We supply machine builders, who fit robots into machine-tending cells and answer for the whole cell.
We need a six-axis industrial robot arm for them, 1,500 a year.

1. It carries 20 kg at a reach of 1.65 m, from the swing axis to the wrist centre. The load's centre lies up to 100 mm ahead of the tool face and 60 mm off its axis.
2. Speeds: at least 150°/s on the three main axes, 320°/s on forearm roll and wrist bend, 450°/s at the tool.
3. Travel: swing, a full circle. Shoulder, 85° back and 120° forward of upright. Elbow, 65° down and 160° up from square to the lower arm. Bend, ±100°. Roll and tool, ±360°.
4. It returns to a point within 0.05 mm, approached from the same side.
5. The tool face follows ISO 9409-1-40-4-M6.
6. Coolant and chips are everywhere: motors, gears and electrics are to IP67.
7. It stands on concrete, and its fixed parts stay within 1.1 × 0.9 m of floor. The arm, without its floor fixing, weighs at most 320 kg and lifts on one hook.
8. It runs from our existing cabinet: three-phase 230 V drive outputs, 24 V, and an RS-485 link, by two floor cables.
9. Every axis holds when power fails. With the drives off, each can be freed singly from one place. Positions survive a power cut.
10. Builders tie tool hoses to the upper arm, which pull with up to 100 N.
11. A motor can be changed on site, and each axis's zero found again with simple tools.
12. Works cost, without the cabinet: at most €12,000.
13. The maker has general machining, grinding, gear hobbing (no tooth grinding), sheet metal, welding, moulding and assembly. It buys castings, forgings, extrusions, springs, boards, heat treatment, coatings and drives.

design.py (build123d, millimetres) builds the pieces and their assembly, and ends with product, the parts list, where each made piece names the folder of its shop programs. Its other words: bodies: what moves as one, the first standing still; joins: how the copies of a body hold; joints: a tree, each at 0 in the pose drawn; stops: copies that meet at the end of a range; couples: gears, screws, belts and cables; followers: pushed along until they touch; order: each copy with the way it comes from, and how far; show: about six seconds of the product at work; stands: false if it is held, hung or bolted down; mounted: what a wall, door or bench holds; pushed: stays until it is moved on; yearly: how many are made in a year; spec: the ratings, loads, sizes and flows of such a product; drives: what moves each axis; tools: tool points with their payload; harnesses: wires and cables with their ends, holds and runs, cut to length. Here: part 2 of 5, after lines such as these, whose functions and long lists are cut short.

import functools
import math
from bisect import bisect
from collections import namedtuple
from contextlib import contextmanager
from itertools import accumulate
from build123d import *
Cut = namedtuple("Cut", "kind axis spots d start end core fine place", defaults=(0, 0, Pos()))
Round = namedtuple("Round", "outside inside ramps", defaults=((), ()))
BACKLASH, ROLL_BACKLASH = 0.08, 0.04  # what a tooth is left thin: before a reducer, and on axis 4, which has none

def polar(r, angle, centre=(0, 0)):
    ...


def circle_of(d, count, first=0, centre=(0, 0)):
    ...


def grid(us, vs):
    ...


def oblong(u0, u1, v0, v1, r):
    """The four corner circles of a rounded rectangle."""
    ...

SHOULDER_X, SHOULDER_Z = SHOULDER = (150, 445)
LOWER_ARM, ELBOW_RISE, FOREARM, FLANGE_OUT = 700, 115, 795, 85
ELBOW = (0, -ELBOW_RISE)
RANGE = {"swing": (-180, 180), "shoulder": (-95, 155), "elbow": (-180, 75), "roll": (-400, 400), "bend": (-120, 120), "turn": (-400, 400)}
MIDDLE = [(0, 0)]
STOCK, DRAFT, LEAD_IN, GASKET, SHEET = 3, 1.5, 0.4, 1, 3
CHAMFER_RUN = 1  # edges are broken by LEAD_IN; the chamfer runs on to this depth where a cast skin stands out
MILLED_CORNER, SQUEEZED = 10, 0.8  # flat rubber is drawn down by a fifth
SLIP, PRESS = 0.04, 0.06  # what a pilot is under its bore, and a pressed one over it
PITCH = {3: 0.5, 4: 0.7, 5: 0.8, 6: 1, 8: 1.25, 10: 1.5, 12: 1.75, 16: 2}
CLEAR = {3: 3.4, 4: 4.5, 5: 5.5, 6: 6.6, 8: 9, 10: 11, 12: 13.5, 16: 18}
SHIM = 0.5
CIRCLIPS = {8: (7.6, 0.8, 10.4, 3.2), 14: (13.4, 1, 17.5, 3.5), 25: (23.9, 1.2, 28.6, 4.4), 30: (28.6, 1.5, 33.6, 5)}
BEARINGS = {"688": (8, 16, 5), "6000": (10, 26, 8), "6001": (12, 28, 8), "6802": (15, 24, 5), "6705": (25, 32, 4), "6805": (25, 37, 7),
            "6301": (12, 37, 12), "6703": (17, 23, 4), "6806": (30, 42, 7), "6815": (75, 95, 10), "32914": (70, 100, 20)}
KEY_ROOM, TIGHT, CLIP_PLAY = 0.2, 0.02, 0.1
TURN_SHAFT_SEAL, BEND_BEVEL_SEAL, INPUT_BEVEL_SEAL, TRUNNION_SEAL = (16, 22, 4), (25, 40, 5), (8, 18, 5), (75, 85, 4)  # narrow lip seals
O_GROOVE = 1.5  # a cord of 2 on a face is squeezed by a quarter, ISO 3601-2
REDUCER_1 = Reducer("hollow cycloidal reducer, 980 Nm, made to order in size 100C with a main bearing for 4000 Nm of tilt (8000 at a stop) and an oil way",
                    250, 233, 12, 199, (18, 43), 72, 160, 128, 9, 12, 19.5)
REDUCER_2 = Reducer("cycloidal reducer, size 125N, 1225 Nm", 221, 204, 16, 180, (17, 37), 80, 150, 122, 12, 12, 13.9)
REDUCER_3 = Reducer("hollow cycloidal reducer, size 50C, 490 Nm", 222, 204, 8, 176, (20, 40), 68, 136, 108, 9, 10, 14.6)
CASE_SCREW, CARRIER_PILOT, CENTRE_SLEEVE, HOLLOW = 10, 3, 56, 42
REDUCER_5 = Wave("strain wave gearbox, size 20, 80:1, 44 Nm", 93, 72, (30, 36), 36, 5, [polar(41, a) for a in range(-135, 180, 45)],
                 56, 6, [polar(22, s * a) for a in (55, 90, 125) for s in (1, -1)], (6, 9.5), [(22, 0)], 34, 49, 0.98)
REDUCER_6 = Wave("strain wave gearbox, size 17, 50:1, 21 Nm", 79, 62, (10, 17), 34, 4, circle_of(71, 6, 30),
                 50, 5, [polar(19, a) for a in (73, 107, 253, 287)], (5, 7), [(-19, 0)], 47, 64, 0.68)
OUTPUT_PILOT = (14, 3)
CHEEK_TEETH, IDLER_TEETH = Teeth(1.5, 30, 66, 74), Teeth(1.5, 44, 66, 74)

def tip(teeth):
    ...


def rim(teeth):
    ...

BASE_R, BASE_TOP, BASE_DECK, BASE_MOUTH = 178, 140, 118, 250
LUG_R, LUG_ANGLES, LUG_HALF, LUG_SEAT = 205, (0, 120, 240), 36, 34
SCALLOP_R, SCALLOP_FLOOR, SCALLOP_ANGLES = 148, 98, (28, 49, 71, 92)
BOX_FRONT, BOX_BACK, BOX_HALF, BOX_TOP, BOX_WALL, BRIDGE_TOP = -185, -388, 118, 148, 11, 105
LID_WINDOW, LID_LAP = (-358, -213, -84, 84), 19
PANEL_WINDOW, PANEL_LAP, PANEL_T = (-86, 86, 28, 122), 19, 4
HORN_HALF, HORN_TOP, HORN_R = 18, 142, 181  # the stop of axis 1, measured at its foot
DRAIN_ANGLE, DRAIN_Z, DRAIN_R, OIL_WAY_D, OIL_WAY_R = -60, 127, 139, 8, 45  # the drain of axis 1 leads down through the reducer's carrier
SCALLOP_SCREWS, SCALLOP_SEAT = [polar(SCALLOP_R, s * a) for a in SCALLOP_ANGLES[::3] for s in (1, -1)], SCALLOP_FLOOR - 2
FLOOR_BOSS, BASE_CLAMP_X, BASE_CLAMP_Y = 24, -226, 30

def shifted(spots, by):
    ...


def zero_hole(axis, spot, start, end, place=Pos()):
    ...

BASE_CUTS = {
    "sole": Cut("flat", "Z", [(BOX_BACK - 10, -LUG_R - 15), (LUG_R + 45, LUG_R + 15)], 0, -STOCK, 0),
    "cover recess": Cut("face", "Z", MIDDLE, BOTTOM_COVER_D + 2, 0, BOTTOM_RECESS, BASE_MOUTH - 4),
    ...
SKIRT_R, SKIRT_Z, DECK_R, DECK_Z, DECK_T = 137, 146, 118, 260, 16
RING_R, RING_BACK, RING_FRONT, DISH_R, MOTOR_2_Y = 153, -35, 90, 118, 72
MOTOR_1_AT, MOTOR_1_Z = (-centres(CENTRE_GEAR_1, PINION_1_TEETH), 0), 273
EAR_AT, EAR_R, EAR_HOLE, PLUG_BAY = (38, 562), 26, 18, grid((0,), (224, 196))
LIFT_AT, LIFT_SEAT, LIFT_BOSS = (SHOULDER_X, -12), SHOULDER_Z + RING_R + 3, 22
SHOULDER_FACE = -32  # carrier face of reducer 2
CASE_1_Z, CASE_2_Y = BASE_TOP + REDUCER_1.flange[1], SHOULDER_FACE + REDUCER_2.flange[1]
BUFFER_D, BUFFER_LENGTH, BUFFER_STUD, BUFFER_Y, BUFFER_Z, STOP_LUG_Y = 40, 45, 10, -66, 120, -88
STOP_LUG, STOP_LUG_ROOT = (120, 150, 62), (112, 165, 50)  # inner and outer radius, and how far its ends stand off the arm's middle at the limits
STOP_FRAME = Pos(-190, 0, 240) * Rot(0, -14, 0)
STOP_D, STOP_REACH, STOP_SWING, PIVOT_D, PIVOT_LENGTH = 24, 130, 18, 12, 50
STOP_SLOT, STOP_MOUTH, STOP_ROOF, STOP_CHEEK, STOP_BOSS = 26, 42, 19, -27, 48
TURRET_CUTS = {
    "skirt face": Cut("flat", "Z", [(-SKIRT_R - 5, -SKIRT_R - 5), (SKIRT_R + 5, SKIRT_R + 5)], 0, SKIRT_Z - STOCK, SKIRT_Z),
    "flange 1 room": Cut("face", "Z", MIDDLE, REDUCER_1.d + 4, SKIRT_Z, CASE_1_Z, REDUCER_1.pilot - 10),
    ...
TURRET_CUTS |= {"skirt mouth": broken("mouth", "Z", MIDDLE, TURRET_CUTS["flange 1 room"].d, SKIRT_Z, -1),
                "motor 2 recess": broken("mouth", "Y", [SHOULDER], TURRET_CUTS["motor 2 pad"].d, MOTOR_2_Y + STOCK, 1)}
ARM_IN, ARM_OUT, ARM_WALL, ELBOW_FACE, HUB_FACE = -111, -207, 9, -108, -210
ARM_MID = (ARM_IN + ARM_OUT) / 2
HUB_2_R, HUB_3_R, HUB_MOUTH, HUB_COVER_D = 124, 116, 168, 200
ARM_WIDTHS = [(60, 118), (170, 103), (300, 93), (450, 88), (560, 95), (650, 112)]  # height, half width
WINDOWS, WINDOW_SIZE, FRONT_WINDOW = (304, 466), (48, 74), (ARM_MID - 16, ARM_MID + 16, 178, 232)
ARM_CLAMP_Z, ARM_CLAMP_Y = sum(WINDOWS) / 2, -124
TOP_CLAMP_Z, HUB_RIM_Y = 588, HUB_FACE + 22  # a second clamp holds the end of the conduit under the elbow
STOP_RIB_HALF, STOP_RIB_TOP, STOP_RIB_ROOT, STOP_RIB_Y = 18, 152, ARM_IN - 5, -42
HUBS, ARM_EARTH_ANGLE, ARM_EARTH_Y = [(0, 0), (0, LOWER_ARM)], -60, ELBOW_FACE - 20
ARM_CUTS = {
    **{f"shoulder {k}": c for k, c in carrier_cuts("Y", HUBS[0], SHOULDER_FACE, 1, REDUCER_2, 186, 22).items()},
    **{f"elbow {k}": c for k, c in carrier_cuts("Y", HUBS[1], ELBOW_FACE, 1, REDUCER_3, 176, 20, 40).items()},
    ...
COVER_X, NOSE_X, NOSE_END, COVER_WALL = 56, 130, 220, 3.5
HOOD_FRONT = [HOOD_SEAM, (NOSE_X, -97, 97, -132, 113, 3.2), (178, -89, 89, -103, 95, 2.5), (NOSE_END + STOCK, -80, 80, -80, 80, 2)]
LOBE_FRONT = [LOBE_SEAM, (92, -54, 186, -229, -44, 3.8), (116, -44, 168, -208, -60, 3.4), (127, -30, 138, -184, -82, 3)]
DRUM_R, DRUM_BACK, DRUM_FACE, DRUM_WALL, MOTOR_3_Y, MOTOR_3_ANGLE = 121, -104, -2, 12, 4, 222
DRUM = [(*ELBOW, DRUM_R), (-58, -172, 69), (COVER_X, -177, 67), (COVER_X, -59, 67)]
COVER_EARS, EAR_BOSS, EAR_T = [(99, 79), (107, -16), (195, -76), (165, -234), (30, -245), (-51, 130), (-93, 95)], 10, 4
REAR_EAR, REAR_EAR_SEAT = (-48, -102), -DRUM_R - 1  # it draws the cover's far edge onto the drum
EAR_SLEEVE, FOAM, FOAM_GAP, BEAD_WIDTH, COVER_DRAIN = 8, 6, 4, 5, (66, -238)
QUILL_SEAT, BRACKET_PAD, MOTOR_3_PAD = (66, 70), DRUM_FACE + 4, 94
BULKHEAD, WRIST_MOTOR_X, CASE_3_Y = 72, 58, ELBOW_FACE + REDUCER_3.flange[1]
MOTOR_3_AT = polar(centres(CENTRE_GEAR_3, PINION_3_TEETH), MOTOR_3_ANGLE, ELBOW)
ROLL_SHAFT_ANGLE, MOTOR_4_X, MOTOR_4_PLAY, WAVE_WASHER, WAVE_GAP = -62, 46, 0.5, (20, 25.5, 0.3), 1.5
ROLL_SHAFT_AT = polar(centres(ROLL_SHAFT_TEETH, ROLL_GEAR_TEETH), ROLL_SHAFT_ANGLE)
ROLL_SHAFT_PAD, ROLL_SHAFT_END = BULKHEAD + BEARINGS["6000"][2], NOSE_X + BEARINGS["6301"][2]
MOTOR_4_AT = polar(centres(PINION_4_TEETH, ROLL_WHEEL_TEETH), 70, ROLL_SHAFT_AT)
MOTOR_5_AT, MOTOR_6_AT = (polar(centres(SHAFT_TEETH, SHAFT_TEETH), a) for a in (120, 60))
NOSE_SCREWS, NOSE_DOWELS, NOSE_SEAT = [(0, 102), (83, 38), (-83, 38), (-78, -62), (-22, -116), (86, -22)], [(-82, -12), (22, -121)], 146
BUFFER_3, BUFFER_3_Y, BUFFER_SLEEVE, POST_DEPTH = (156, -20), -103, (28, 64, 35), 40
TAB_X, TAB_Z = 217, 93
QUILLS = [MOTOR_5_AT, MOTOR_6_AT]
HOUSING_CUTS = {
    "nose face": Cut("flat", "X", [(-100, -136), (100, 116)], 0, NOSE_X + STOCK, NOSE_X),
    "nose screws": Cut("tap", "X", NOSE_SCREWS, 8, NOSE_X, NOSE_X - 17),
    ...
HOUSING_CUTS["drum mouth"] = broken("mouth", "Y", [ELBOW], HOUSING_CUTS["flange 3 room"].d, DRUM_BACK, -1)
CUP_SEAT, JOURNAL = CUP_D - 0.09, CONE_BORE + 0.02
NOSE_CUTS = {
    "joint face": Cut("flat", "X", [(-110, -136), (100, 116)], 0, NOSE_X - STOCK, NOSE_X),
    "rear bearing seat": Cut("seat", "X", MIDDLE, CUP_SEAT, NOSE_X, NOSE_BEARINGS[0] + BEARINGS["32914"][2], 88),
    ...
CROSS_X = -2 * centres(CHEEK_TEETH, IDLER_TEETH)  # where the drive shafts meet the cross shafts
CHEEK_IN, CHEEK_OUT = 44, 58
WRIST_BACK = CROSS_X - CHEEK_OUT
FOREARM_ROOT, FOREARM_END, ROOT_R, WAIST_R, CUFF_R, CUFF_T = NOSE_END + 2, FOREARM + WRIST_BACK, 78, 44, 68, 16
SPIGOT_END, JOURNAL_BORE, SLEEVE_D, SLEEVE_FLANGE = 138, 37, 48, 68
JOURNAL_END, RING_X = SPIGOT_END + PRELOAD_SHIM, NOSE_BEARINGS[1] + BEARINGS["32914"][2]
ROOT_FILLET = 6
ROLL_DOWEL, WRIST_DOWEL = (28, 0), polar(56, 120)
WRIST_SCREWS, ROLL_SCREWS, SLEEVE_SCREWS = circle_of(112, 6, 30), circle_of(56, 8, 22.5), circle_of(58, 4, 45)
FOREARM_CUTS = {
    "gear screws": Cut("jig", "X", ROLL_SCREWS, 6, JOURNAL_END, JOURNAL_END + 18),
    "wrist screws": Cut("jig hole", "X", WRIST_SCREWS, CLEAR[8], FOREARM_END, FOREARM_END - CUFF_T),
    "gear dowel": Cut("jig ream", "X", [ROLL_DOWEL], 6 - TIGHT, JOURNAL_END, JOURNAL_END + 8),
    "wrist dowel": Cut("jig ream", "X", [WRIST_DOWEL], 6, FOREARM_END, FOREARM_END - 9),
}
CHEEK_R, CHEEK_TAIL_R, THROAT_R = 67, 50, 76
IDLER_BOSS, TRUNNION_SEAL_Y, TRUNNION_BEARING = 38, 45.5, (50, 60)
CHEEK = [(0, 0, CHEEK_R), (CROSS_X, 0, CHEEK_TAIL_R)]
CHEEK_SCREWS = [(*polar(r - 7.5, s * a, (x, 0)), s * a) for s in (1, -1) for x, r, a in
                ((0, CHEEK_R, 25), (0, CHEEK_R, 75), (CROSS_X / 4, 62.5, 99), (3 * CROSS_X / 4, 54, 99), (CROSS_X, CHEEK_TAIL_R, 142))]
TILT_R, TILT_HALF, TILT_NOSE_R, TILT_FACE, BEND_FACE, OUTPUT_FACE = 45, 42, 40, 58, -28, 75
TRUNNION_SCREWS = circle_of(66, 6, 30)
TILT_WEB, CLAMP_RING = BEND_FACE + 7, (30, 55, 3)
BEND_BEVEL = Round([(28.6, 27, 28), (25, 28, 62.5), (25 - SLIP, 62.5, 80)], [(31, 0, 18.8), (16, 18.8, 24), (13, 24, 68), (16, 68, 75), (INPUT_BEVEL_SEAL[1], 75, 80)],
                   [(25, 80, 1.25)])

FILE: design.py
# Each bevel's mesh is set by a shim, picked in steps of 0.02: under its sleeve's flange, or behind the flange bevel's hub
BEND_SLEEVE = Round([(SLEEVE_D - SLIP, 28, CHEEK_OUT + SHIM), (SLEEVE_FLANGE - SLIP, CHEEK_OUT + SHIM, 62)],
                    [(37, 28, 35), (33, 35, 48), (37, 48, 57), (BEND_BEVEL_SEAL[1], 57, 62)])
BEND_CLIP, INPUT_CLIP = BEND_SLEEVE.inside[-2][1] + BEARINGS["6805"][2], BEND_BEVEL.inside[-2][1] + BEARINGS["688"][2]
SMALL_SEATS = [(16, 19, 24), (13, 24, 57), (16, 57, 62)]
TURN_SLEEVE = Round([(24, 19, 28), *BEND_SLEEVE.outside], SMALL_SEATS)
TRUNNION = Round([(24, 19, 37), (56 - SLIP, 37, TILT_HALF), (75, TILT_HALF, TRUNNION_BEARING[1]), (80, TRUNNION_BEARING[1], 62)], SMALL_SEATS,
                 [(75, TILT_HALF, 1.2)])
CHEEK_GEAR = Round([(10.4, 62, 63), (18, 63, 66), rim(CHEEK_TEETH)], [(8, 62, 74)])
BEND_CHEEK_GEAR = Round([(34, BEND_CLIP + CIRCLIPS[25][1], 66), rim(CHEEK_TEETH)], [(25, BEND_CLIP + CIRCLIPS[25][1], 74)])
IDLER = Round([(36, 64.5, 66), rim(IDLER_TEETH)], [(24, 64.5, 66), (27.98, 66, 74)])
IDLER_PIN = Round([(10 - SLIP, 54, CHEEK_OUT), (15, CHEEK_OUT, 66), (12, 66, 74)], [(5.5, 54, 74)])
SLEEVE_CUTS = {"screw holes": Cut("hole", "Z", SLEEVE_SCREWS, CLEAR[4], 62, CHEEK_OUT)}
TRUNNION_CUTS = {"screw holes": Cut("hole", "Z", TRUNNION_SCREWS, CLEAR[4], 62, TILT_HALF), "counterbores": Cut("spot", "Z", TRUNNION_SCREWS, 8, 62, 60),
                 "oil ways": Cut("hole", "Z", circle_of(46, 3), 6, 62, 37)}
TOOL_FLANGE = Round([(50, OUTPUT_FACE, FLANGE_OUT)], [(OUTPUT_PILOT[0], OUTPUT_FACE, 79), (25, 79, FLANGE_OUT)])  # ISO 9409-1-40-4-M6
TOOL_FLANGE_CUTS = {
    "tool threads": Cut("tap", "Z", circle_of(40, 4, 45), 6, FLANGE_OUT, OUTPUT_FACE - 2),
    "dowel hole": Cut("ream", "Z", [(20, 0)], 6, FLANGE_OUT, OUTPUT_FACE),
    "screw holes": Cut("hole", "Z", REDUCER_6.bolts, CLEAR[5], FLANGE_OUT, OUTPUT_FACE),
    "counterbores": Cut("spot", "Z", REDUCER_6.bolts, 9, FLANGE_OUT, 79),
    "output dowel": Cut("ream", "Z", REDUCER_6.dowels, REDUCER_6.dowel[0], FLANGE_OUT, OUTPUT_FACE),
    "zero notch": Cut("slot", "Z", grid((0,), (23, 27)), 2, FLANGE_OUT, FLANGE_OUT - 1),
}


def cheek_cuts(side, way):
    face = way * CHEEK_OUT
    return {f"{side} face": Cut("flat", "Y", [(WRIST_BACK - 8, -CHEEK_R - 5), (CHEEK_R + 5, CHEEK_R + 5)], 0, face + way * STOCK, face),
            f"{side} sleeve bore": Cut("seat", "Y", [(CROSS_X, 0)], SLEEVE_D, face, way * 25, 40),
            f"{side} sleeve screws": Cut("tap", "Y", shifted(SLEEVE_SCREWS, (CROSS_X, 0)), 4, face, face - way * 10),
            f"{side} oil ways": Cut("hole", "Y", grid((CROSS_X + 14,), (-35, 35)), 6, face, way * 24),
            f"{side} idler seat": Cut("seat", "Y", [(CROSS_X / 2, 0)], 10, face, face - way * 4.5),
            f"{side} idler screw": Cut("tap", "Y", [(CROSS_X / 2, 0)], 5, face - way * 4.5, way * (CHEEK_IN - 0.5)),
            f"{side} cover screws": Cut("tap", "Y", [s[:2] for s in CHEEK_SCREWS], 4, face, face - way * 9.5)}


WRIST_CUTS = {
    **cheek_cuts("left", 1),
    "trunnion passage": Cut("face", "Y", MIDDLE, 78, CHEEK_OUT, CHEEK_IN - 1, 66),
    "bearing seat": Cut("seat", "Y", MIDDLE, BEARINGS["6815"][1], CHEEK_OUT, TRUNNION_BEARING[0], 78),
    "seal seat": Cut("inner seat", "Y", MIDDLE, TRUNNION_SEAL[1], TRUNNION_BEARING[0], TRUNNION_SEAL_Y, 78),
    **cheek_cuts("right", -1),
    "reducer pilot": Cut("seat", "Y", MIDDLE, REDUCER_5.pilot, -CHEEK_OUT, 1 - CHEEK_IN, 64),
    "reducer screws": Cut("tap", "Y", REDUCER_5.holes, REDUCER_5.screw, -CHEEK_OUT, 9.5 - CHEEK_OUT),
    "joint face": Cut("face", "X", MIDDLE, 2 * CUFF_R + 6, WRIST_BACK - 2 * STOCK, WRIST_BACK, 40),
    "input sleeve bore": Cut("seat", "X", MIDDLE, SLEEVE_D, WRIST_BACK, CROSS_X - 25, 40),
    "input sleeve screws": Cut("tap", "X", SLEEVE_SCREWS, 4, WRIST_BACK, WRIST_BACK + 10),
    "wrist screws": Cut("tap", "X", WRIST_SCREWS, 8, WRIST_BACK, WRIST_BACK + 17),
    "dowel": Cut("ream", "X", [WRIST_DOWEL], 6 - TIGHT, WRIST_BACK, WRIST_BACK + 8),
    "zero 5": zero_hole("Z", (0, -51), 69, 62),
}
TILT_CUTS = {
    "left face": Cut("face", "Y", MIDDLE, 2 * TILT_R + 6, TILT_HALF + STOCK, TILT_HALF, 44),
    "trunnion bore": Cut("seat", "Y", MIDDLE, 56, TILT_HALF, TILT_WEB),
    "trunnion screws": Cut("tap", "Y", TRUNNION_SCREWS, 4, TILT_HALF, TILT_HALF - 14),
    "right face": Cut("face", "Y", MIDDLE, 2 * TILT_R + 6, -TILT_HALF - STOCK, -TILT_HALF, 60),
    "reducer room": Cut("face", "Y", MIDDLE, REDUCER_5.pilot + 2, -TILT_HALF, BEND_FACE),
    "output pilot": Cut("ream", "Y", MIDDLE, OUTPUT_PILOT[0], BEND_FACE, TILT_WEB),
    "output screws": Cut("hole", "Y", REDUCER_5.bolts, CLEAR[6], BEND_FACE, TILT_WEB),
    "output dowel": Cut("ream", "Y", REDUCER_5.dowels, REDUCER_5.dowel[0], BEND_FACE, TILT_WEB),
    "nose face": Cut("face", "X", MIDDLE, 2 * TILT_NOSE_R + 6, TILT_FACE + 2 * STOCK, TILT_FACE),
    "reducer pilot": Cut("seat", "X", MIDDLE, REDUCER_6.pilot, TILT_FACE, OUTPUT_FACE - REDUCER_6.length - 1),
    "bevel passage": Cut("spot", "X", MIDDLE, 36, OUTPUT_FACE - REDUCER_6.length - 1, 18),
    "reducer screws": Cut("tap", "X", REDUCER_6.holes, 4, TILT_FACE, TILT_FACE - 11),
    "zero 5": zero_hole("Z", (0, -18), TILT_R, TILT_R - 7),
    "zero 6": zero_hole("Z", (34, 0), TILT_NOSE_R + 1, TILT_NOSE_R - 6),
}


# ================================================================ shapes
def on(way, spot=(0, 0), level=0):
    """The place at a spot and a level on an axis, with its Z along way ("+X", "-Y", ...)."""
    s, (u, v) = 1 if way[0] == "+" else -1, spot[:2]
    origin, x_dir, z_dir = {"X": ((level, u, v), (0, 1, 0), (s, 0, 0)), "Y": ((u, level, v), (1, 0, 0), (0, s, 0)),
                            "Z": ((u, v, level), (1, 0, 0), (0, 0, s))}[way[1]]
    return Plane(origin, x_dir, z_dir).location


def point(axis, spot, level):
    return on("+" + axis, spot, level).position


def way_of(cut):
    return ("+" if cut.start > cut.end else "-") + cut.axis


def rod(d, start, end, axis="Z", spot=(0, 0)):
    return Solid.make_cylinder(d / 2, abs(end - start), Plane(on("+" + axis, spot, min(start, end))))


def spun(corners, axis="Z", spot=(0, 0)):
    """A body of revolution through corners (radius, level) or (radius, level, fillet)."""
    with BuildPart() as part:
        with BuildSketch(Plane.XZ) as half:
            Polygon(*[c[:2] for c in corners], align=None)
            for r, level, radius in (c for c in corners if len(c) == 3):
                fillet(half.vertices().sort_by_distance((r, level, 0))[0], radius)
        revolve(axis=Axis.Z)
    return on("+" + axis, spot) * part.solid()


def belt(circles, axis="Z", level=0, inset=0):
    """The outline of a belt that runs anticlockwise round circles (u, v, radius)."""
    circles = [(u, v, r - inset) for u, v, r in circles]
    if len(circles) == 1:
        return Wire.make_circle(circles[0][2], Plane(on("+" + axis, circles[0], level)))
    pairs = list(zip(circles, circles[1:] + circles[:1]))
    normals = [math.degrees(math.atan2(b[1] - a[1], b[0] - a[0]) - math.acos((a[2] - b[2]) / math.dist(a[:2], b[:2]))) for a, b in pairs]
    edges = []
    for (a, b), before, after in zip(pairs, normals[-1:] + normals, normals):
        arc = [point(axis, polar(a[2], before + (after - before) % 360 * k / 2, a), level) for k in range(3)]
        edges += [Edge.make_three_point_arc(*arc), Edge.make_line(arc[2], point(axis, polar(b[2], after, b), level))]
    return Wire(edges)


def block(circles, axis, start, end, draft=0, edge=0, widest=None):
    """A prism on a belt outline. It narrows by draft from start, or both ways from widest; edge rounds its narrow ends."""
    if draft:
        levels = (start, end) if widest is None else (start, widest, end)
        solid = Solid.make_loft([belt(circles, axis, h, abs(h - levels[-2]) * math.tan(math.radians(draft))) for h in levels], ruled=True)
    else:
        solid = Solid.extrude(Face(belt(circles, axis, start)), point(axis, (0, 0), end - start))
    if edge:
        ends, k = (end,) if widest is None else (start, end), "XYZ".index(axis)
        solid = solid.fillet(edge, [e for e in solid.edges() if any(abs(tuple(e.center())[k] - h) < 1e-3 for h in ends)])
    return solid


def slab(axis, start, end, reach=1000):
    """All that lies between two levels."""
    return Solid.make_box(2 * reach, 2 * reach, abs(end - start), Plane(on("+" + axis, (0, 0), min(start, end)) * Pos(-reach, -reach)))


def section(x, y0, y1, z0, z1, n, slope):
    """The outline across X at x. n: 2 an ellipse, 3 full, 6 nearly square. Both halves lean in by slope, the draft."""
    y, half, mid, edges = (y0 + y1) / 2, (y1 - y0) / 2, (z0 + z1) / 2, []
    for high in (z1 - mid, z0 - mid):
        lean = min(slope * abs(high), 0.6 * half)
        turns = [k * math.pi / 400 for k in range(401)]
        rise = [abs(math.sin(t)) ** (2 / n) if 0 < k < 400 else 0 for k, t in enumerate(turns)]
        fine = [(x, y + (half - lean * r) * math.copysign(abs(math.cos(t)) ** (2 / n), math.cos(t)), mid + high * r) for t, r in zip(turns, rise)]
        run = [0, *accumulate(math.dist(a, b) for a, b in zip(fine, fine[1:]))]
        spots = [(bisect(run, s := run[-1] * k / 12) - 1, s) for k in range(1, 12)]
        between = [Vector(fine[i]) + (Vector(fine[i + 1]) - Vector(fine[i])) * ((s - run[i]) / (run[i + 1] - run[i])) for i, s in spots]
        ways = [Vector(0, -lean, way * high).normalized() * (run[-1] / 12) for way in (1, -1)]
        edges.append(Edge.make_spline([Vector(fine[0]), *between, Vector(fine[-1])], ways, parameters=list(range(13)), scale=False))
    return Wire(edges)


def even(rows, count):
    """Rows at even steps, on curves that pass through the given ones and never overshoot them."""
    steps = [math.hypot(b[0] - a[0], max(abs(v - u) for u, v in zip(a[1:5], b[1:5]))) for a, b in zip(rows, rows[1:])]
    rates = [[(v - u) / h for u, v in zip(a, b)] for a, b, h in zip(rows, rows[1:], steps)]
    slopes = [rates[0], *([2 * p * q / (p + q) if p * q > 0 else 0 for p, q in zip(a, b)] for a, b in zip(rates, rates[1:])), rates[-1]]
    out = []
    for i in range(count):
        s, k = i * sum(steps) / (count - 1), 0
        while k < len(steps) - 1 and s > steps[k]:
            s, k = s - steps[k], k + 1
        t, h = s / steps[k], steps[k]
        out.append([(1 + 2 * t) * (1 - t) ** 2 * a + t * (1 - t) ** 2 * h * p + t * t * (3 - 2 * t) * b + t * t * (t - 1) * h * q
                    for a, b, p, q in zip(rows[k], rows[k + 1], slopes[k], slopes[k + 1])])
    return out


def inside(rows, wall):
    """The rows of the room behind a wall."""
    def slope(k, i):
        a, b = rows[max(k - 1, 0)], rows[min(k + 1, len(rows) - 1)]
        return (b[i] - a[i]) / (b[0] - a[0])
    return [(r[0], *(r[i] + wall * math.hypot(1, slope(k, i)) * (1 if i % 2 else -1) for i in range(1, 5)), r[5]) for k, r in enumerate(rows)]


def body(rows, draft=0, count=16, at=Plane.XY):
    """A smooth solid along X through rows (x, y0, y1, z0, z1, fullness)."""
    rows = even(rows, count)
    near = [(rows[max(k - 1, 0)], rows[min(k + 1, count - 1)]) for k in range(count)]
    steep = [min(math.hypot(1, max(abs(b[1] - a[1]), abs(b[2] - a[2])) / (b[0] - a[0])), 4) for a, b in near]
    return Solid.make_loft([at * section(*r, math.tan(math.radians(draft)) * s) for r, s in zip(rows, steep)])


def blend(part, radius, solid, mode=Mode.ADD):
    """Joins a solid to the part that is being built, or takes it out, with a fillet where the two meet."""
    add(solid, mode=mode)
    fillet(part.edges(Select.NEW), radius)


def pitch_of(cut):
    return cut.fine or PITCH[cut.d]


def drill_end(cut):
    """The level that the drill reaches under a thread or a reamed hole."""
    return cut.end + math.copysign(1 if cut.kind == "ream" else 2 * pitch_of(cut), cut.end - cut.start)


def drill_size(cut):
    return round(cut.d - 0.2, 1) if cut.kind == "ream" else round(cut.d - pitch_of(cut), 2)


def machine(cuts):
    """Takes the machined features out of the part that is being built."""
    for cut in cuts.values():
        if cut.kind == "flat":
            (u0, v0), (u1, v1) = cut.spots
            tools = [block(oblong(u0, u1, v0, v1, 1), cut.axis, cut.end, cut.start + math.copysign(0.5, cut.start - cut.end))]
        elif cut.kind == "square":
            tools = [block(oblong(u - cut.d / 2, u + cut.d / 2, v - cut.d / 2, v + cut.d / 2, MILLED_CORNER), cut.axis, cut.start, cut.end) for u, v in cut.spots]
        elif cut.kind == "slot":
            tools = [block([(*s, cut.d / 2) for s in cut.spots], cut.axis, cut.start, cut.end)]
        elif cut.kind == "keyway":
            tools = [box(0, cut.spots[0][0], -cut.d / 2, cut.d / 2, cut.end, cut.start)]
        elif cut.kind.endswith("seat"):
            r, lip = cut.d / 2, cut.start + math.copysign(LEAD_IN, cut.end - cut.start)
            tools = [spun([(0, cut.start), (r + LEAD_IN, cut.start), (r, lip), (r, cut.end), (0, cut.end)], cut.axis, s) for s in cut.spots]
        elif cut.kind == "rim":
            r = cut.d / 2 - LEAD_IN
            tools = [spun([(r, cut.start), (r + CHAMFER_RUN, cut.end), (r + 2 * CHAMFER_RUN, cut.start)], cut.axis, s) for s in cut.spots]
        elif cut.kind == "outline":
            foot, beyond = ([(*s, cut.d / 2 - LEAD_IN + k * CHAMFER_RUN) for s in cut.spots] for k in (1, 2))
            tools = [block(beyond, cut.axis, cut.end, cut.start) - block(foot, cut.axis, cut.end, cut.start, 45)]
        elif cut.kind == "mouth":
            r = cut.d / 2 + LEAD_IN
            tools = [spun([(0, cut.start), (r, cut.start), (r - CHAMFER_RUN, cut.end), (0, cut.end)], cut.axis, s) for s in cut.spots]
        elif cut.kind in ("jig ream", "jig blind"):
            apex = cut.end + math.copysign(0.3 * cut.d, cut.end - cut.start)
            tools = [spun([(0, cut.start), (cut.d / 2, cut.start), (cut.d / 2, cut.end), (0, apex)], cut.axis, s) for s in cut.spots]
        else:
            tools = [rod(cut.d, cut.start, cut.end, cut.axis, s) for s in cut.spots]
        add([cut.place * tool for tool in tools], mode=Mode.SUBTRACT, clean=False)
        if cut.kind in ("tap", "jig", "ream"):
            add([cut.place * rod(drill_size(cut), cut.end, drill_end(cut), cut.axis, s) for s in cut.spots], mode=Mode.SUBTRACT, clean=False)


def contour(steps, side=1, open_ends=(True, True), ramps=()):
    """Points (radius, level) along steps, outside (side 1) or inside (-1), with a lead-in on each edge that stands out."""
    points = []
    for k, (d, start, end) in enumerate(steps):
        for level, way, other, is_open in ((start, 1, k - 1, open_ends[0]), (end, -1, k + 1, open_ends[1])):
            rise = side * (d - steps[other][0]) / 2 if 0 <= other < len(steps) else 2 * is_open
            lead = LEAD_IN if rise > 1.5 and d > 6 else 0
            ramp = next((height + side * (d - size) / 2 for size, end_at, height in ramps if (size, end_at) == (round(d), level)), 0)
            lead, run = (ramp, 2 * ramp) if ramp else (lead, lead)
            points += [(d / 2 - side * lead, level), (d / 2, level + way * run)][::way] if lead else [(d / 2, level)]
    return points


def bevel_corners(bevel):
    """Radius and level of a mitre gear's blank, from its apex: toe, heel, back."""
    cone = bevel.module * bevel.count / 2 ** 0.5
    toe = 1 - bevel.face / cone
    corners = [((cone + bevel.module) * k / 2 ** 0.5, (cone - bevel.module) * k / 2 ** 0.5) for k in (toe, 1)]
    return corners + [(cone * 2 ** 0.5 - bevel.back, bevel.back)]


def profiles(size, bevel=None):
    """The outside and the inside contour of a round piece."""
    outer = (bevel_corners(bevel) if bevel else []) + contour(size.outside, 1, (not bevel, True), size.ramps)
    low, high = outer[0][1], outer[-1][1]
    bore = [(d, max(start, low), end) for d, start, end in size.inside]
    return outer, contour(bore, -1, (bore[0][1] == low, bore[-1][2] == high), size.ramps) if bore else []


def turned(size, bevel=None):
    outer, inner = profiles(size, bevel)
    solid = spun([(0, outer[0][1]), *outer, (0, outer[-1][1])])
    return solid - spun([(0, inner[0][1]), *inner, (0, inner[-1][1])]) if inner else solid


def half_tooth(module, count, r, shift=0, thin=BACKLASH):
    """Half the angle that an involute tooth of 20 degrees takes at radius r, in degrees."""
    pressure, pitch = math.radians(20), module * count / 2
    here = math.acos(min(pitch * math.cos(pressure) / r, 1))
    thick = module * (math.pi / 2 + 2 * shift * math.tan(pressure)) - thin
    return math.degrees(thick / 2 / pitch + math.tan(pressure) - pressure - math.tan(here) + here)


def tooth_gaps(teeth):
    """What the hob takes out of a spur gear's rim."""
    top = tip(teeth) / 2 + 0.1
    root = tip(teeth) / 2 - 2.25 * teeth.module
    foot = max(teeth.module * teeth.count / 2 * math.cos(math.radians(20)), root)
    flank = [(r, half_tooth(teeth.module, teeth.count, r, teeth.shift, teeth.thin)) for r in (foot, (foot + top) / 2, top)]
    step, edges = 360 / teeth.count, []
    for a in (k * step for k in range(teeth.count)):
        up, down = [polar(r, a - h) for r, h in flank], [polar(r, a + h) for r, h in flank[::-1]]
        floor = [down[2], *([polar(root, a + flank[0][1]), polar(root, a + step - flank[0][1])] if foot > root else []), polar(foot, a + step - flank[0][1])]
        edges += [Edge.make_three_point_arc(*up), Edge.make_line(up[2], down[0]), Edge.make_three_point_arc(*down)]
        edges += [Edge.make_line(p, q) for p, q in zip(floor, floor[1:])]
    return Pos(0, 0, teeth.start) * Solid.extrude(Face(Wire.make_circle(top + 1), [Wire(edges)]), (0, 0, teeth.end - teeth.start))


def bevel_flank(bevel, heights):
    """Half the width of a mitre gear's tooth gap at the heel, and its height over the pitch cone, at heights in modules."""
    count = bevel.count * 2 ** 0.5
    pitch = bevel.module * count / 2
    flank = [polar(r, 180 / count - half_tooth(bevel.module, count, r)) for r in (pitch + h * bevel.module for h in heights)]
    return [(across + BACKLASH / 2, up - pitch) for up, across in flank]


def bevel_point(across, up, along):
    """A point of the tooth gap on +X, along the pitch cone from the apex."""
    return Vector((along + up) / 2 ** 0.5, across, (along - up) / 2 ** 0.5)


def bevel_gaps(bevel):
    cone, wires = bevel.module * bevel.count / 2 ** 0.5, []
    for k in (0.8 * (1 - bevel.face / cone), 1.05):
        left, right = ([bevel_point(s * w, h, cone) * k for w, h in bevel_flank(bevel, (-1.2, 0, 1.1))] for s in (1, -1))
        wires.append(Wire([Edge.make_three_point_arc(*left), Edge.make_line(left[2], right[2]),
                           Edge.make_three_point_arc(*right[::-1]), Edge.make_line(right[0], left[0])]))
    gap = Solid.make_loft(wires, ruled=True)
    return [Rot(0, 0, (k + 0.5) * 360 / bevel.count) * gap for k in range(bevel.count)]


def keyway_top(bore, key):
    return bore / 2 - key.sunk + key.width + KEY_ROOM


def key_seat(d, key, middle):
    """A key's seat on the +X side of a shaft, tight to P9."""
    half = (key.length - key.width) / 2
    return Cut("slot", "X", [(0, middle - half), (0, middle + half)], key.width - TIGHT, d / 2, d / 2 - key.sunk)


def key_slot(d, bore, key, mouth, end):
    """An open slot through a socket's wall, for the key of the shaft that slides in."""
    return Cut("slot", "X", [(0, mouth), (0, end)], key.width + TIGHT, d / 2, bore / 2 - 1)


def blind_keyway(d, bore, key, mouth, end):
    """A keyway inside a socket, whose wall keeps the key in. The slotting tool runs out into a cross hole."""
    return {"run-out": Cut("jig hole", "X", [(0, end)], key.width + 1, d / 2, bore / 2 - 1),
            "keyway": Cut("keyway", "Z", [(keyway_top(bore, key), 0)], key.width + TIGHT, mouth, end)}


def groove(d, start):
    """A circlip's groove: diameter, from, to."""
    return CIRCLIPS[d][0], start, start + CIRCLIPS[d][1] + CLIP_PLAY


def sheet(circles, t, holes=(), windows=()):
    """A flat piece on a belt outline, with holes (spots, diameter) and windows."""
    with BuildPart() as part:
        with BuildSketch():
            add(Face(belt(circles)))
            for window in windows:
                add(Face(belt(window)), mode=Mode.SUBTRACT)
            for spots, d in holes:
                with Locations(*spots):
                    Circle(d / 2, mode=Mode.SUBTRACT)
        extrude(amount=t)
    return part.part


# ================================================================ castings: outside, cored rooms, machining
@functools.cache
def base_outside():
    top = BASE_TOP + CARRIER_PILOT + STOCK
    lug = block([(LUG_R, 0, LUG_HALF), (100, 0, LUG_HALF + 8)], "Z", -STOCK, 200, 3)
    lug = lug.split(Plane((LUG_R + LUG_HALF, 0, 38), z_dir=(0.6, 0, 0.8)), Keep.BOTTOM)
    lug = lug.fillet(4, lug.faces().filter_by(GeomType.PLANE).sort_by(Axis.Z)[-1].edges()) & slab("X", 124, 300)
    pocket = block([(LUG_R, 0, 20), (LUG_R - 14, 0, 20)], "Z", LUG_SEAT + 2, 130, -3)
    scallop = block([(SCALLOP_R + 40, 0, 24), (SCALLOP_R, 0, 17)], "Z", SCALLOP_FLOOR, top, -4)
    with BuildPart() as part:
        add(spun([(0, -STOCK), (BASE_R, -STOCK), (BASE_R - 1, 40), (BASE_R - 4, 44), (BASE_R - 5, 84, 16), (128, 130, 8), (124, top), (0, top)]))
        blend(part, 8, [Rot(0, 0, a) * lug for a in LUG_ANGLES])
        blend(part, 10, block(oblong(BOX_FRONT - 30, -90, 14 - BOX_HALF, BOX_HALF - 14, 20), "Z", -STOCK, BRIDGE_TOP, DRAFT, 14))
        blend(part, 6, block(oblong(BOX_BACK - 5.7, BOX_FRONT, -BOX_HALF, BOX_HALF, 16), "Z", -STOCK, BOX_TOP + STOCK, DRAFT, 9))
        blend(part, 3, [Rot(0, 0, a) * pocket for a in LUG_ANGLES], Mode.SUBTRACT)
        blend(part, 2, block(oblong(116, HORN_R, -HORN_HALF, HORN_HALF, 6), "Z", LUG_SEAT, HORN_TOP, DRAFT))
        add([Rot(0, 0, s * a) * scallop for a in SCALLOP_ANGLES for s in (1, -1)], mode=Mode.SUBTRACT)
        add(Rot(0, 0, DRAIN_ANGLE) * block(oblong(112, DRAIN_R, -10, 10, 3), "Z", 110, DRAIN_Z + 10, DRAFT, 2))
    return part.part


@functools.cache
def base_room():
    half = BOX_HALF - BOX_WALL
    posts = [s for name in ("board posts", "battery screws", "earth screws") for s in BASE_CUTS[name].spots]
    with BuildPart() as part:
        add(spun([(0, -30), (BASE_MOUTH / 2, -30), (BASE_MOUTH / 2, 24), (158, 24, 8), (156, 62, 10), (92, BASE_DECK - 2, 10),
                  (22, BASE_DECK - 2, 6), (21, BASE_TOP + 25), (0, BASE_TOP + 25)]))
        add([block([(*s, 20)], "Z", SCALLOP_SEAT + 4, SCALLOP_SEAT - 36, 5, 4) for s in SCALLOP_SCREWS], mode=Mode.SUBTRACT)
        add(block(oblong(-66, 66, FLOOR_BOSS, BRIDGE_TOP - 14, 12), "X", BOX_FRONT - 50, -80))
        add(block(oblong(BOX_BACK + 14, BOX_FRONT - BOX_WALL, -half, half, 12), "Z", BOX_WALL, BOX_TOP - 14, DRAFT, 6))
        add(block(oblong(*LID_WINDOW, 14), "Z", BOX_TOP - 20, BOX_TOP + 25))
        add(block(oblong(*PANEL_WINDOW, 8), "X", BOX_BACK - 30, BOX_BACK + 25))
        add([block([(*s, 8)], "Z", BOX_WALL - 1, FLOOR_BOSS, 5) for s in posts], mode=Mode.SUBTRACT)
        add(block(oblong(BASE_CLAMP_X - 14, BOX_FRONT, BASE_CLAMP_Y - 28, BASE_CLAMP_Y + 28, 5), "Z", BOX_WALL - 1, FLOOR_BOSS, 5), mode=Mode.SUBTRACT)
    return part.part


def casting(outside, room, cuts):
    with BuildPart() as part:
        add(outside)
        add(room, mode=Mode.SUBTRACT)
        machine(cuts)
    return part.part


def make_base():
    return casting(base_outside(), base_room(), BASE_CUTS)


THROAT = [(*SHOULDER, RING_R - 9), (*EAR_AT, EAR_R), (14, 400, 26), (16, 236, 26), (84, 236, 36)]
CABLE_BAY = oblong(-40, 112, DECK_Z, 430, 14)


def stop_lug(size, start, end, draft):
    """The shoulder's stop lug, or its root in the ring: a sector between the two ends of the range."""
    (low, high), (inner, outer, off) = RANGE["shoulder"], size
    with BuildPart() as part:
        for level in (start, end):
            inset = (start - level) * math.tan(math.radians(draft))
            leads = [(r, math.degrees(math.asin((off + inset) / r))) for r in (inner + inset, outer - inset)]
            with BuildSketch(Plane(on("-Y", SHOULDER, level))) as sector:
                with BuildLine():
                    arcs = [ThreePointArc(*(polar(r, 90 - a) for a in (low - lead, (low + high) / 2 - 180, high + lead))) for r, lead in leads]
                    for k in (0, 1):
                        Line(arcs[0] @ k, arcs[1] @ k)
                make_face()
                fillet(sector.vertices(), 4)
        loft(ruled=True)
    return part.part


@functools.cache
def turret_outside():
    x1, foot = MOTOR_1_AT[0], SKIRT_Z - STOCK
    throat = block(THROAT, "Y", RING_BACK + 6, RING_FRONT - 10, DRAFT, 14, widest=0) - block(CABLE_BAY, "Y", -60, 44)
    with BuildPart() as part:
        add(spun([(0, foot), (SKIRT_R, foot), (SKIRT_R, 176, 30), (DECK_R, DECK_Z, 10), (0, DECK_Z)]))
        blend(part, 8, Solid.make_loft([belt([*oblong(x1 - back, -40, -half, half, r), (x1 - back + r - (half - r) / 15, 0, r)], "Z", z) for z, back, half, r in
                             ((166, 24, 40, 36), (185, 50, 58, 42), (220, 68, 70, 32), (255, 73, 73, 18), (MOTOR_1_Z + 5, 73, 73, 16))]))
        add(throat)
        add(spun([(0, RING_BACK), (RING_R - 2, RING_BACK), (RING_R, 0), (RING_R - 4, RING_FRONT, 22), (0, RING_FRONT)], "Y", SHOULDER))
        dish = spun([(0, MOTOR_2_Y + STOCK), (DISH_R - 12, MOTOR_2_Y + STOCK, 6), (DISH_R, RING_FRONT + 1), (0, RING_FRONT + 1)], "Y", SHOULDER)
        rib = block([(SHOULDER_X, SHOULDER_Z + 108, 9), (SHOULDER_X, SHOULDER_Z + 134, 9)], "Y", MOTOR_2_Y, RING_FRONT + 2, 6)
        blend(part, 3, dish - rib, Mode.SUBTRACT)
        add(stop_lug(STOP_LUG, RING_BACK + 1, STOP_LUG_Y, DRAFT))
        add(block(oblong(SHOULDER_X - LIFT_BOSS, SHOULDER_X + LIFT_BOSS, LIFT_SEAT - 16, LIFT_SEAT + STOCK, 6), "Y", RING_BACK + 1, LIFT_AT[1] + LIFT_BOSS, DRAFT, 3, widest=0))
        add(STOP_FRAME * block(oblong(STOP_CHEEK, 24, -STOP_MOUTH, STOP_ROOF + 7, 8), "Y", -STOP_BOSS, STOP_BOSS, DRAFT, 5, widest=0))
        add(STOP_FRAME * block(oblong(-60, STOP_D / 2 + 2, -STOP_REACH, -STOP_MOUTH - 1, 3), "Y", -90, 90, -DRAFT, widest=0), mode=Mode.SUBTRACT)
    return part.part


@functools.cache
def turret_rooms():
    """The gear room of axis 1, the bowl round reducer 2, and the pocket that the stop pin swings in."""
    bore_1, bore_2, roof = REDUCER_1.pilot / 2 - STOCK, REDUCER_2.pilot / 2 - STOCK, DECK_Z - DECK_T
    with BuildPart() as gear_room:
        add(spun([(0, SKIRT_Z - 30), (124, SKIRT_Z - 30), (123, CASE_1_Z - STOCK), (bore_1, CASE_1_Z - STOCK), (bore_1, 212), (102, 215),
                  (102, roof, 3), (22, roof), (22, DECK_Z + 15), (0, DECK_Z + 15)]))
        add(spun([(0, 212), (35, 212, 4), (35, MOTOR_1_Z + 20), (0, MOTOR_1_Z + 20)], "Z", MOTOR_1_AT))
    with BuildPart() as bowl:
        add(spun([(0, RING_BACK - 25), (RING_R - 11, RING_BACK - 25), (RING_R - 15, 62, 8), (119, 62, 8), (116, CASE_2_Y - STOCK), (bore_2, CASE_2_Y - STOCK),
                  (bore_2, 52, 3), (30, 52), (30, MOTOR_2_Y + 20), (0, MOTOR_2_Y + 20)], "Y", SHOULDER))
        add([block([(*polar(132, a, SHOULDER), 26)], "Y", 70, 10, 3) for a in (-10, 60, 90, 134)], mode=Mode.SUBTRACT)
        add(block([(SHOULDER_X, LIFT_SEAT - 11, LIFT_BOSS)], "Y", 70, RING_BACK), mode=Mode.SUBTRACT)
        add(stop_lug(STOP_LUG_ROOT, 70, RING_BACK, 3), mode=Mode.SUBTRACT)
        add(stop_lug(STOP_LUG, RING_BACK + 1, STOP_LUG_Y, DRAFT), mode=Mode.SUBTRACT)
    slope, half = math.tan(math.radians(STOP_SWING)), STOP_D / 2 / math.cos(math.radians(STOP_SWING))
    flank = [(half + slope * (STOP_MOUTH + 2), -STOP_MOUTH - 2), (half + slope * STOP_ROOF, -STOP_ROOF), (half + slope * STOP_ROOF, STOP_ROOF)]
    with BuildPart() as pocket:
        with BuildSketch(Plane.YZ) as outline:
            Polygon(*flank, *[(-y, z) for y, z in flank[::-1]], align=None)
            fillet(outline.vertices().group_by(Axis.Y)[-1], 4)
        extrude(amount=STOP_SLOT / 2, both=True)
    return [gear_room.part, bowl.part, STOP_FRAME * pocket.part]


def make_turret():
    return casting(turret_outside(), turret_rooms(), TURRET_CUTS)


def arm_body(wall):
    """The lower arm's beam with its two round ends, or the room in it."""
    rises = (0.12, 0.3, 0.5, 0.7, 0.87, 0.97, 1)
    widths = [(-(HUB_2_R - wall) * math.sqrt(1 - f * f), (HUB_2_R - wall) * f) for f in rises]
    widths += [(z, half - wall) for z, half in ARM_WIDTHS]
    widths += [(LOWER_ARM + (HUB_3_R - wall) * math.sqrt(1 - f * f), (HUB_3_R - wall) * f) for f in rises[::-1]]
    rows = [(z, -half, half, ARM_OUT + wall + taper, ARM_IN - wall - taper, 4.5)
            for z, half in widths for taper in [18 * max(-z / HUB_2_R, (z - LOWER_ARM) / HUB_3_R, 0) ** 10]]
    return body(rows, DRAFT, 44, Plane(origin=(0, 0, 0), x_dir=(0, 0, 1), z_dir=(0, 1, 0)))


def arm_windows(start, end, draft=0):
    w, h = WINDOW_SIZE
    return [block(oblong(-w / 2, w / 2, z - h / 2, z + h / 2, 17), "Y", start, end, draft) for z in WINDOWS]


@functools.cache
def arm_outside():
    boss_2, boss_3, pad = SHOULDER_FACE + CARRIER_PILOT + STOCK, ELBOW_FACE + CARRIER_PILOT + STOCK, HUB_COVER_D / 2
    with BuildPart() as part:
        add(arm_body(0))
        blend(part, 3, [block(oblong(min(s * 26, s * 74), max(s * 26, s * 74), 104, 160, 12), "Y", ARM_IN - 6, ARM_IN + 4, -20) for s in (1, -1)], Mode.SUBTRACT)
        blend(part, 8, spun([(0, ARM_IN - 14), (104, ARM_IN - 14), (92, ARM_IN + 14, 30), (87, boss_2), (0, boss_2)], "Y"))
        blend(part, 8, spun([(0, ARM_IN - 8), (86, ARM_IN - 8), (80, boss_3), (0, boss_3)], "Y", HUBS[1]))
        blend(part, 6, [spun([(0, HUB_FACE - STOCK), (pad + 1, HUB_FACE - STOCK), (pad + 5, ARM_OUT + 26), (0, ARM_OUT + 26)], "Y", hub) for hub in HUBS])
        add(block(oblong(-STOP_RIB_HALF, STOP_RIB_HALF, 70, STOP_RIB_TOP, 9), "Y", STOP_RIB_ROOT, STOP_RIB_Y, DRAFT, 4))
        blend(part, 3, block(oblong(-30, 30, ARM_CLAMP_Z - 30, ARM_CLAMP_Z + 30, 12), "Y", ARM_IN - 3, ARM_IN + 2, 20))
    return part.part

@functools.cache
def arm_room():
    mouth = HUB_MOUTH / 2
    with BuildPart() as part:
        add(arm_body(ARM_WALL))
        add([rod(HUB_COVER_D + 50, HUB_FACE, HUB_RIM_Y, "Y", hub) for hub in HUBS], mode=Mode.SUBTRACT)
        add(block([(*HUBS[1], 82)], "Y", ELBOW_FACE, ELBOW_FACE - 22, 20), mode=Mode.SUBTRACT)
        add(block(oblong(-32, 32, ARM_CLAMP_Z - 18, ARM_CLAMP_Z + 18, 8), "Y", ARM_IN, ARM_CLAMP_Y, 15), mode=Mode.SUBTRACT)
        add(block(oblong(-130, 130, 92, 172, 12), "Y", ARM_IN, ARM_IN - 16, 20), mode=Mode.SUBTRACT)
        add([spun([(0, HUB_FACE - 30), (mouth - 1, HUB_FACE - 30), (mouth + 1, ARM_MID - 15), (0, ARM_MID - 15)], "Y", hub) for hub in HUBS])
        add(spun([(0, ARM_MID), (82, ARM_MID), (77, SHOULDER_FACE - 24, 3), (0, SHOULDER_FACE - 24)], "Y"))
        add(spun([(0, ARM_MID), (23, ARM_MID), (20, ELBOW_FACE + 30), (0, ELBOW_FACE + 30)], "Y", HUBS[1]))
        add(arm_windows(ARM_IN - 20, ARM_IN + 25, DRAFT))
        add(block(oblong(*FRONT_WINDOW, 14), "X", 70, 125))
    return part.part


def make_lower_arm():
    return casting(arm_outside(), arm_room(), ARM_CUTS)


def ear_inward(spot):
    return (Vector(*((67, -138) if spot[1] < -60 and spot[0] > 0 else (0, 0))) - Vector(*spot)).normalized()


def ear(spot, start, end, edge=0, draft=3):
    """A screw boss on the rim of the elbow cover, or on the housing under it."""
    root = Vector(*spot) + ear_inward(spot) * 16
    return block([(*spot, EAR_BOSS - 2), (root.X, root.Y, EAR_BOSS + 3)], "X", start, end, draft, edge)


@functools.cache
def housing_outside():
    with BuildPart() as part:
        add(body(HOOD_FRONT) & slab("X", 0, NOSE_X + STOCK))
        blend(part, 5, body(LOBE_FRONT))
        add(block(DRUM, "Y", DRUM_FACE, DRUM_BACK, edge=5))
        blend(part, 3, [ear(s, COVER_X, COVER_X + 22, 5) for s in COVER_EARS])
        add(block([(*s, 10) for s in circle_of(MOTOR_3_PAD, 4, MOTOR_3_ANGLE + 45, MOTOR_3_AT)], "Y", DRUM_FACE, MOTOR_3_Y + STOCK, 3))
        add(Pos(0, *MOTOR_4_AT) * block(oblong(-31, 31, -31, 31, 9), "X", COVER_X, MOTOR_4_X - STOCK, DRAFT))
        add(block([(*REAR_EAR, EAR_BOSS - 2)], "X", 8 - DRUM_R, REAR_EAR_SEAT, 3))
        add(block(oblong(-26, 26, ELBOW[1] + 30, ELBOW[1] + 57, 5), "Y", DRUM_FACE - 2, BRACKET_PAD, 3))
    return part.part


@functools.cache
def housing_rooms():
    """The gear room of axes 4 to 6, the room of reducer 3, and the hollow of the lobe."""
    front, floor, bore = NOSE_X + 25, DRUM_FACE - DRUM_WALL, REDUCER_3.pilot / 2 - STOCK
    with BuildPart() as gear_room:
        for circles, level in (([(0, 0, 69)], 106), ([(0, 0, 39), (*MOTOR_6_AT, 37), (*MOTOR_5_AT, 37)], BULKHEAD),
                               ([(*ROLL_SHAFT_AT, 48)], ROLL_SHAFT_PAD + 2), ([(*MOTOR_4_AT, 20)], BULKHEAD)):
            add(block(circles, "X", front, level, edge=1.5 if len(circles) > 1 else 3))
        add([rod(24 if s in QUILLS else 34, MOTOR_4_X - 20, BULKHEAD + 1, "X", s) for s in (MOTOR_4_AT, *QUILLS)])
        add(rod(28, BULKHEAD - 9, BULKHEAD + 1, "X"))
        add(rod(20, BULKHEAD - 1, front, "X", NOSE_SCREWS[0]), mode=Mode.SUBTRACT)
    with BuildPart() as reducer_room:
        add(spun([(0, DRUM_BACK - 20), (110, DRUM_BACK - 20), (109, CASE_3_Y - STOCK), (bore, CASE_3_Y - STOCK), (bore, floor, 4),
                  (22, floor), (22, DRUM_FACE + 20), (0, DRUM_FACE + 20)], "Y", ELBOW))
        add(spun([(0, -39), (20, -39, 3), (20, MOTOR_3_Y + 20), (0, MOTOR_3_Y + 20)], "Y", MOTOR_3_AT))
    hollow = body([(COVER_X - 10, 8, 178, -224, -118, 4), (COVER_X + 10, 8, 176, -223, -118, 3.6), (92, 10, 170, -217, -119, 3.2), (112, 24, 146, -196, -126, 3)])
    return [gear_room.part, reducer_room.part, hollow]


def make_elbow_housing():
    return casting(housing_outside(), housing_rooms(), HOUSING_CUTS)


@functools.cache
def nose_outside():
    back = NOSE_X - STOCK
    with BuildPart() as part:
        add(body(HOOD_FRONT) & slab("X", back, 300))
        blend(part, 5, block(oblong(BUFFER_3_Y - STOCK, -70, BUFFER_3[1] - 26, BUFFER_3[1] + 26, 8), "X", back, BUFFER_3[0] + 26, DRAFT, 5))
        blend(part, 5, block(oblong(-28, 28, 60, TAB_Z + 4, 7), "X", back, NOSE_END - 1, DRAFT, 3))
        add([block([(*s, 8), (1.3 * s[0], 1.3 * s[1], 11)], "X", NOSE_SEAT + 2, NOSE_END + 5, -DRAFT) for s in NOSE_SCREWS], mode=Mode.SUBTRACT)
    return part.part


@functools.cache
def nose_room():
    """The bore, and the pockets between hub, wall and bosses."""
    back, floor = NOSE_X - STOCK, 190
    bosses = [*((s, 14) for s in NOSE_SCREWS + NOSE_DOWELS), (ROLL_SHAFT_AT, 28), ((-76, BUFFER_3[1]), 26), ((0, 88), 32)]
    with BuildPart() as part:
        add(body(inside(HOOD_FRONT, 11)) & slab("X", back, floor))
        add([rod(122, back, floor, "X"), *(rod(2 * r, back, floor, "X", s) for s, r in bosses)], mode=Mode.SUBTRACT)
        add(block(oblong(-88, 88, -124, 104, 45), "X", back, back - 20, 3))
        add(spun([(0, back), (47, back), (45, NOSE_END + 25), (0, NOSE_END + 25)], "X"))
    return part.part


def make_bearing_nose():
    return casting(nose_outside(), nose_room(), NOSE_CUTS)


def forearm_turning():
    """Radius and level of the turned faces: the journal, and the cuff from behind to its front edge."""
    back, journal = FOREARM_END - CUFF_T, contour([(JOURNAL, JOURNAL_END, FOREARM_ROOT)], open_ends=(True, False))
    return [*journal[:-1], (*journal[-1], ROOT_FILLET)], [(WAIST_R + 4, back), *contour([(2 * CUFF_R, back, FOREARM_END)])]


def forearm_outside(stock=0):
    (journal, cuff), root = forearm_turning(), [(ROOT_R - LEAD_IN, FOREARM_ROOT), (ROOT_R, FOREARM_ROOT + LEAD_IN)]
    if stock:
        root = [(ROOT_R, FOREARM_ROOT - stock)]
        journal = [(JOURNAL / 2 + stock, journal[0][1] - stock), (JOURNAL / 2 + stock + 1, FOREARM_ROOT - 2 * stock, stock)]
        cuff = [(WAIST_R + 4, cuff[0][1] - stock), (CUFF_R + stock, cuff[0][1] - stock + 1), (CUFF_R + stock, FOREARM_END + stock)]
    with BuildPart() as part:
        add(spun([(0, journal[0][1] - stock), *journal, *root, (ROOT_R, 236, 40), (67, 292, 60), (48, 332, 70),
                  (WAIST_R, 580, 60), (WAIST_R + 4, 602), *cuff, (0, cuff[-1][1] + stock)], "X"))
        add(block([(240, -50, 12), (240, -78, 12), (288, -66, 12), (288, -50, 12)], "Y", -15, 15, 4, 6, widest=0))  # zero-mark boss
        add(block(oblong(246, 294, -32, -10, 10), "Y", 40, 76, 4, 3))  # side pad
    return part.part


def forearm_room():
    bore, mouth = JOURNAL_BORE / 2, SLEEVE_FLANGE / 2 - STOCK
    return spun([(0, 85), (bore, 88), (bore, 162), (21, 170), (22, 242, 14), (66, 250, 8), (59, 289, 50), (40, 330, 70), (WAIST_R - 8, 585, 20),
                 (mouth, 604), (mouth, FOREARM_END + 50), (0, FOREARM_END + 54)], "X")


FOREARM_PILOT = contour([(SLEEVE_FLANGE, FOREARM_END - 12, FOREARM_END - O_GROOVE), (SLEEVE_FLANGE + 5.4, FOREARM_END - O_GROOVE, FOREARM_END)], -1, (False, True))


def make_forearm():
    pilot = spun([(0, FOREARM_PILOT[0][1]), *FOREARM_PILOT, (0, FOREARM_END)], "X")
    return casting(forearm_outside(), [forearm_room(), pilot], FOREARM_CUTS)


@functools.cache
def wrist_outside():
    back, side = WRIST_BACK - STOCK, CHEEK_OUT + STOCK
    with BuildPart() as part:
        add(Solid.make_loft([belt(CHEEK, "Y", y, inset) for y, inset in ((-side, 0), (0, -5), (side, 0))]))
        blend(part, 12, spun([(0, back - STOCK), (CUFF_R, back + 1), (CUFF_R, WRIST_BACK + 34, 40), (52, CROSS_X + 30), (0, CROSS_X + 30)], "X"))
        add(slab("Y", 0.5 - side, side - 0.5), mode=Mode.INTERSECT)
    return part.part


@functools.cache
def wrist_room():
    out = CUFF_R + 20
    with BuildPart() as part:
        add(block(oblong(-THROAT_R, 105, -100, 100, 10), "Y", -CHEEK_IN, CHEEK_IN, edge=6, widest=0))
        add([block([(CROSS_X / 2, 0, 8)], "Y", s * CHEEK_IN, s * IDLER_BOSS, 10) for s in (1, -1)], mode=Mode.SUBTRACT)
        add(spun([(0, -out), (32, -out), (34, -20), (35, 20), (33.5, out), (0, out)], "Y"))
        add(block(oblong(CROSS_X - 27.5, CROSS_X + 27, -40, 40, 14), "Y", -27.5, 27.5, edge=3, widest=0))
        add(block([(CROSS_X, 0, 22)], "Y", -out, out, DRAFT, widest=0))
        add(rod(42, WRIST_BACK - 40, CROSS_X - 25, "X"))
    return part.part


def make_wrist_housing():
    return casting(wrist_outside(), wrist_room(), WRIST_CUTS)


@functools.cache
def tilt_outside():
    side = TILT_HALF + STOCK
    with BuildPart() as part:
        add(spun([(0, -side), (TILT_R - 1.5, -side), (TILT_R, 0), (TILT_R - 1.5, side), (0, side)], "Y"))
        blend(part, 6, spun([(0, 0), (TILT_NOSE_R + 1, 0), (TILT_NOSE_R, TILT_FACE + 2), (0, TILT_FACE + 5)], "X"))
        add(spun([(0, BEND_FACE - STOCK), (32, BEND_FACE - STOCK, 3), (34, -side), (0, -side)], "Y"), mode=Mode.SUBTRACT)
    return part.part


def tilt_room():
    return (spun([(0, BEND_FACE + 10), (24, BEND_FACE + 10, 4), (25, TILT_HALF), (24, TILT_HALF + 25), (0, TILT_HALF + 25)], "Y")
            + spun([(0, 0), (15, 0), (15, 43), (28, 43, 3), (28, TILT_FACE + 25), (0, TILT_FACE + 28)], "X"))


def make_tilting_body():
    return casting(tilt_outside(), tilt_room(), TILT_CUTS)


# ================================================================ covers
COVER_RIM, LOBE_EDGE, REAR_EAR_BACK = COVER_X - FOAM_GAP, DRUM_FACE - 6, REAR_EAR_SEAT - FOAM_GAP - EAR_T
CREASE_R = 2.5  # between hood and lobe; inside it is one wall more


def hood_with_lobe(hood, lobe, radius):
    with BuildPart() as part:
        add(hood)
        add(lobe & slab("Y", LOBE_EDGE, 300))
        fillet(part.edges(Select.NEW).sort_by(Axis.Y)[-1], radius)
    return part.part
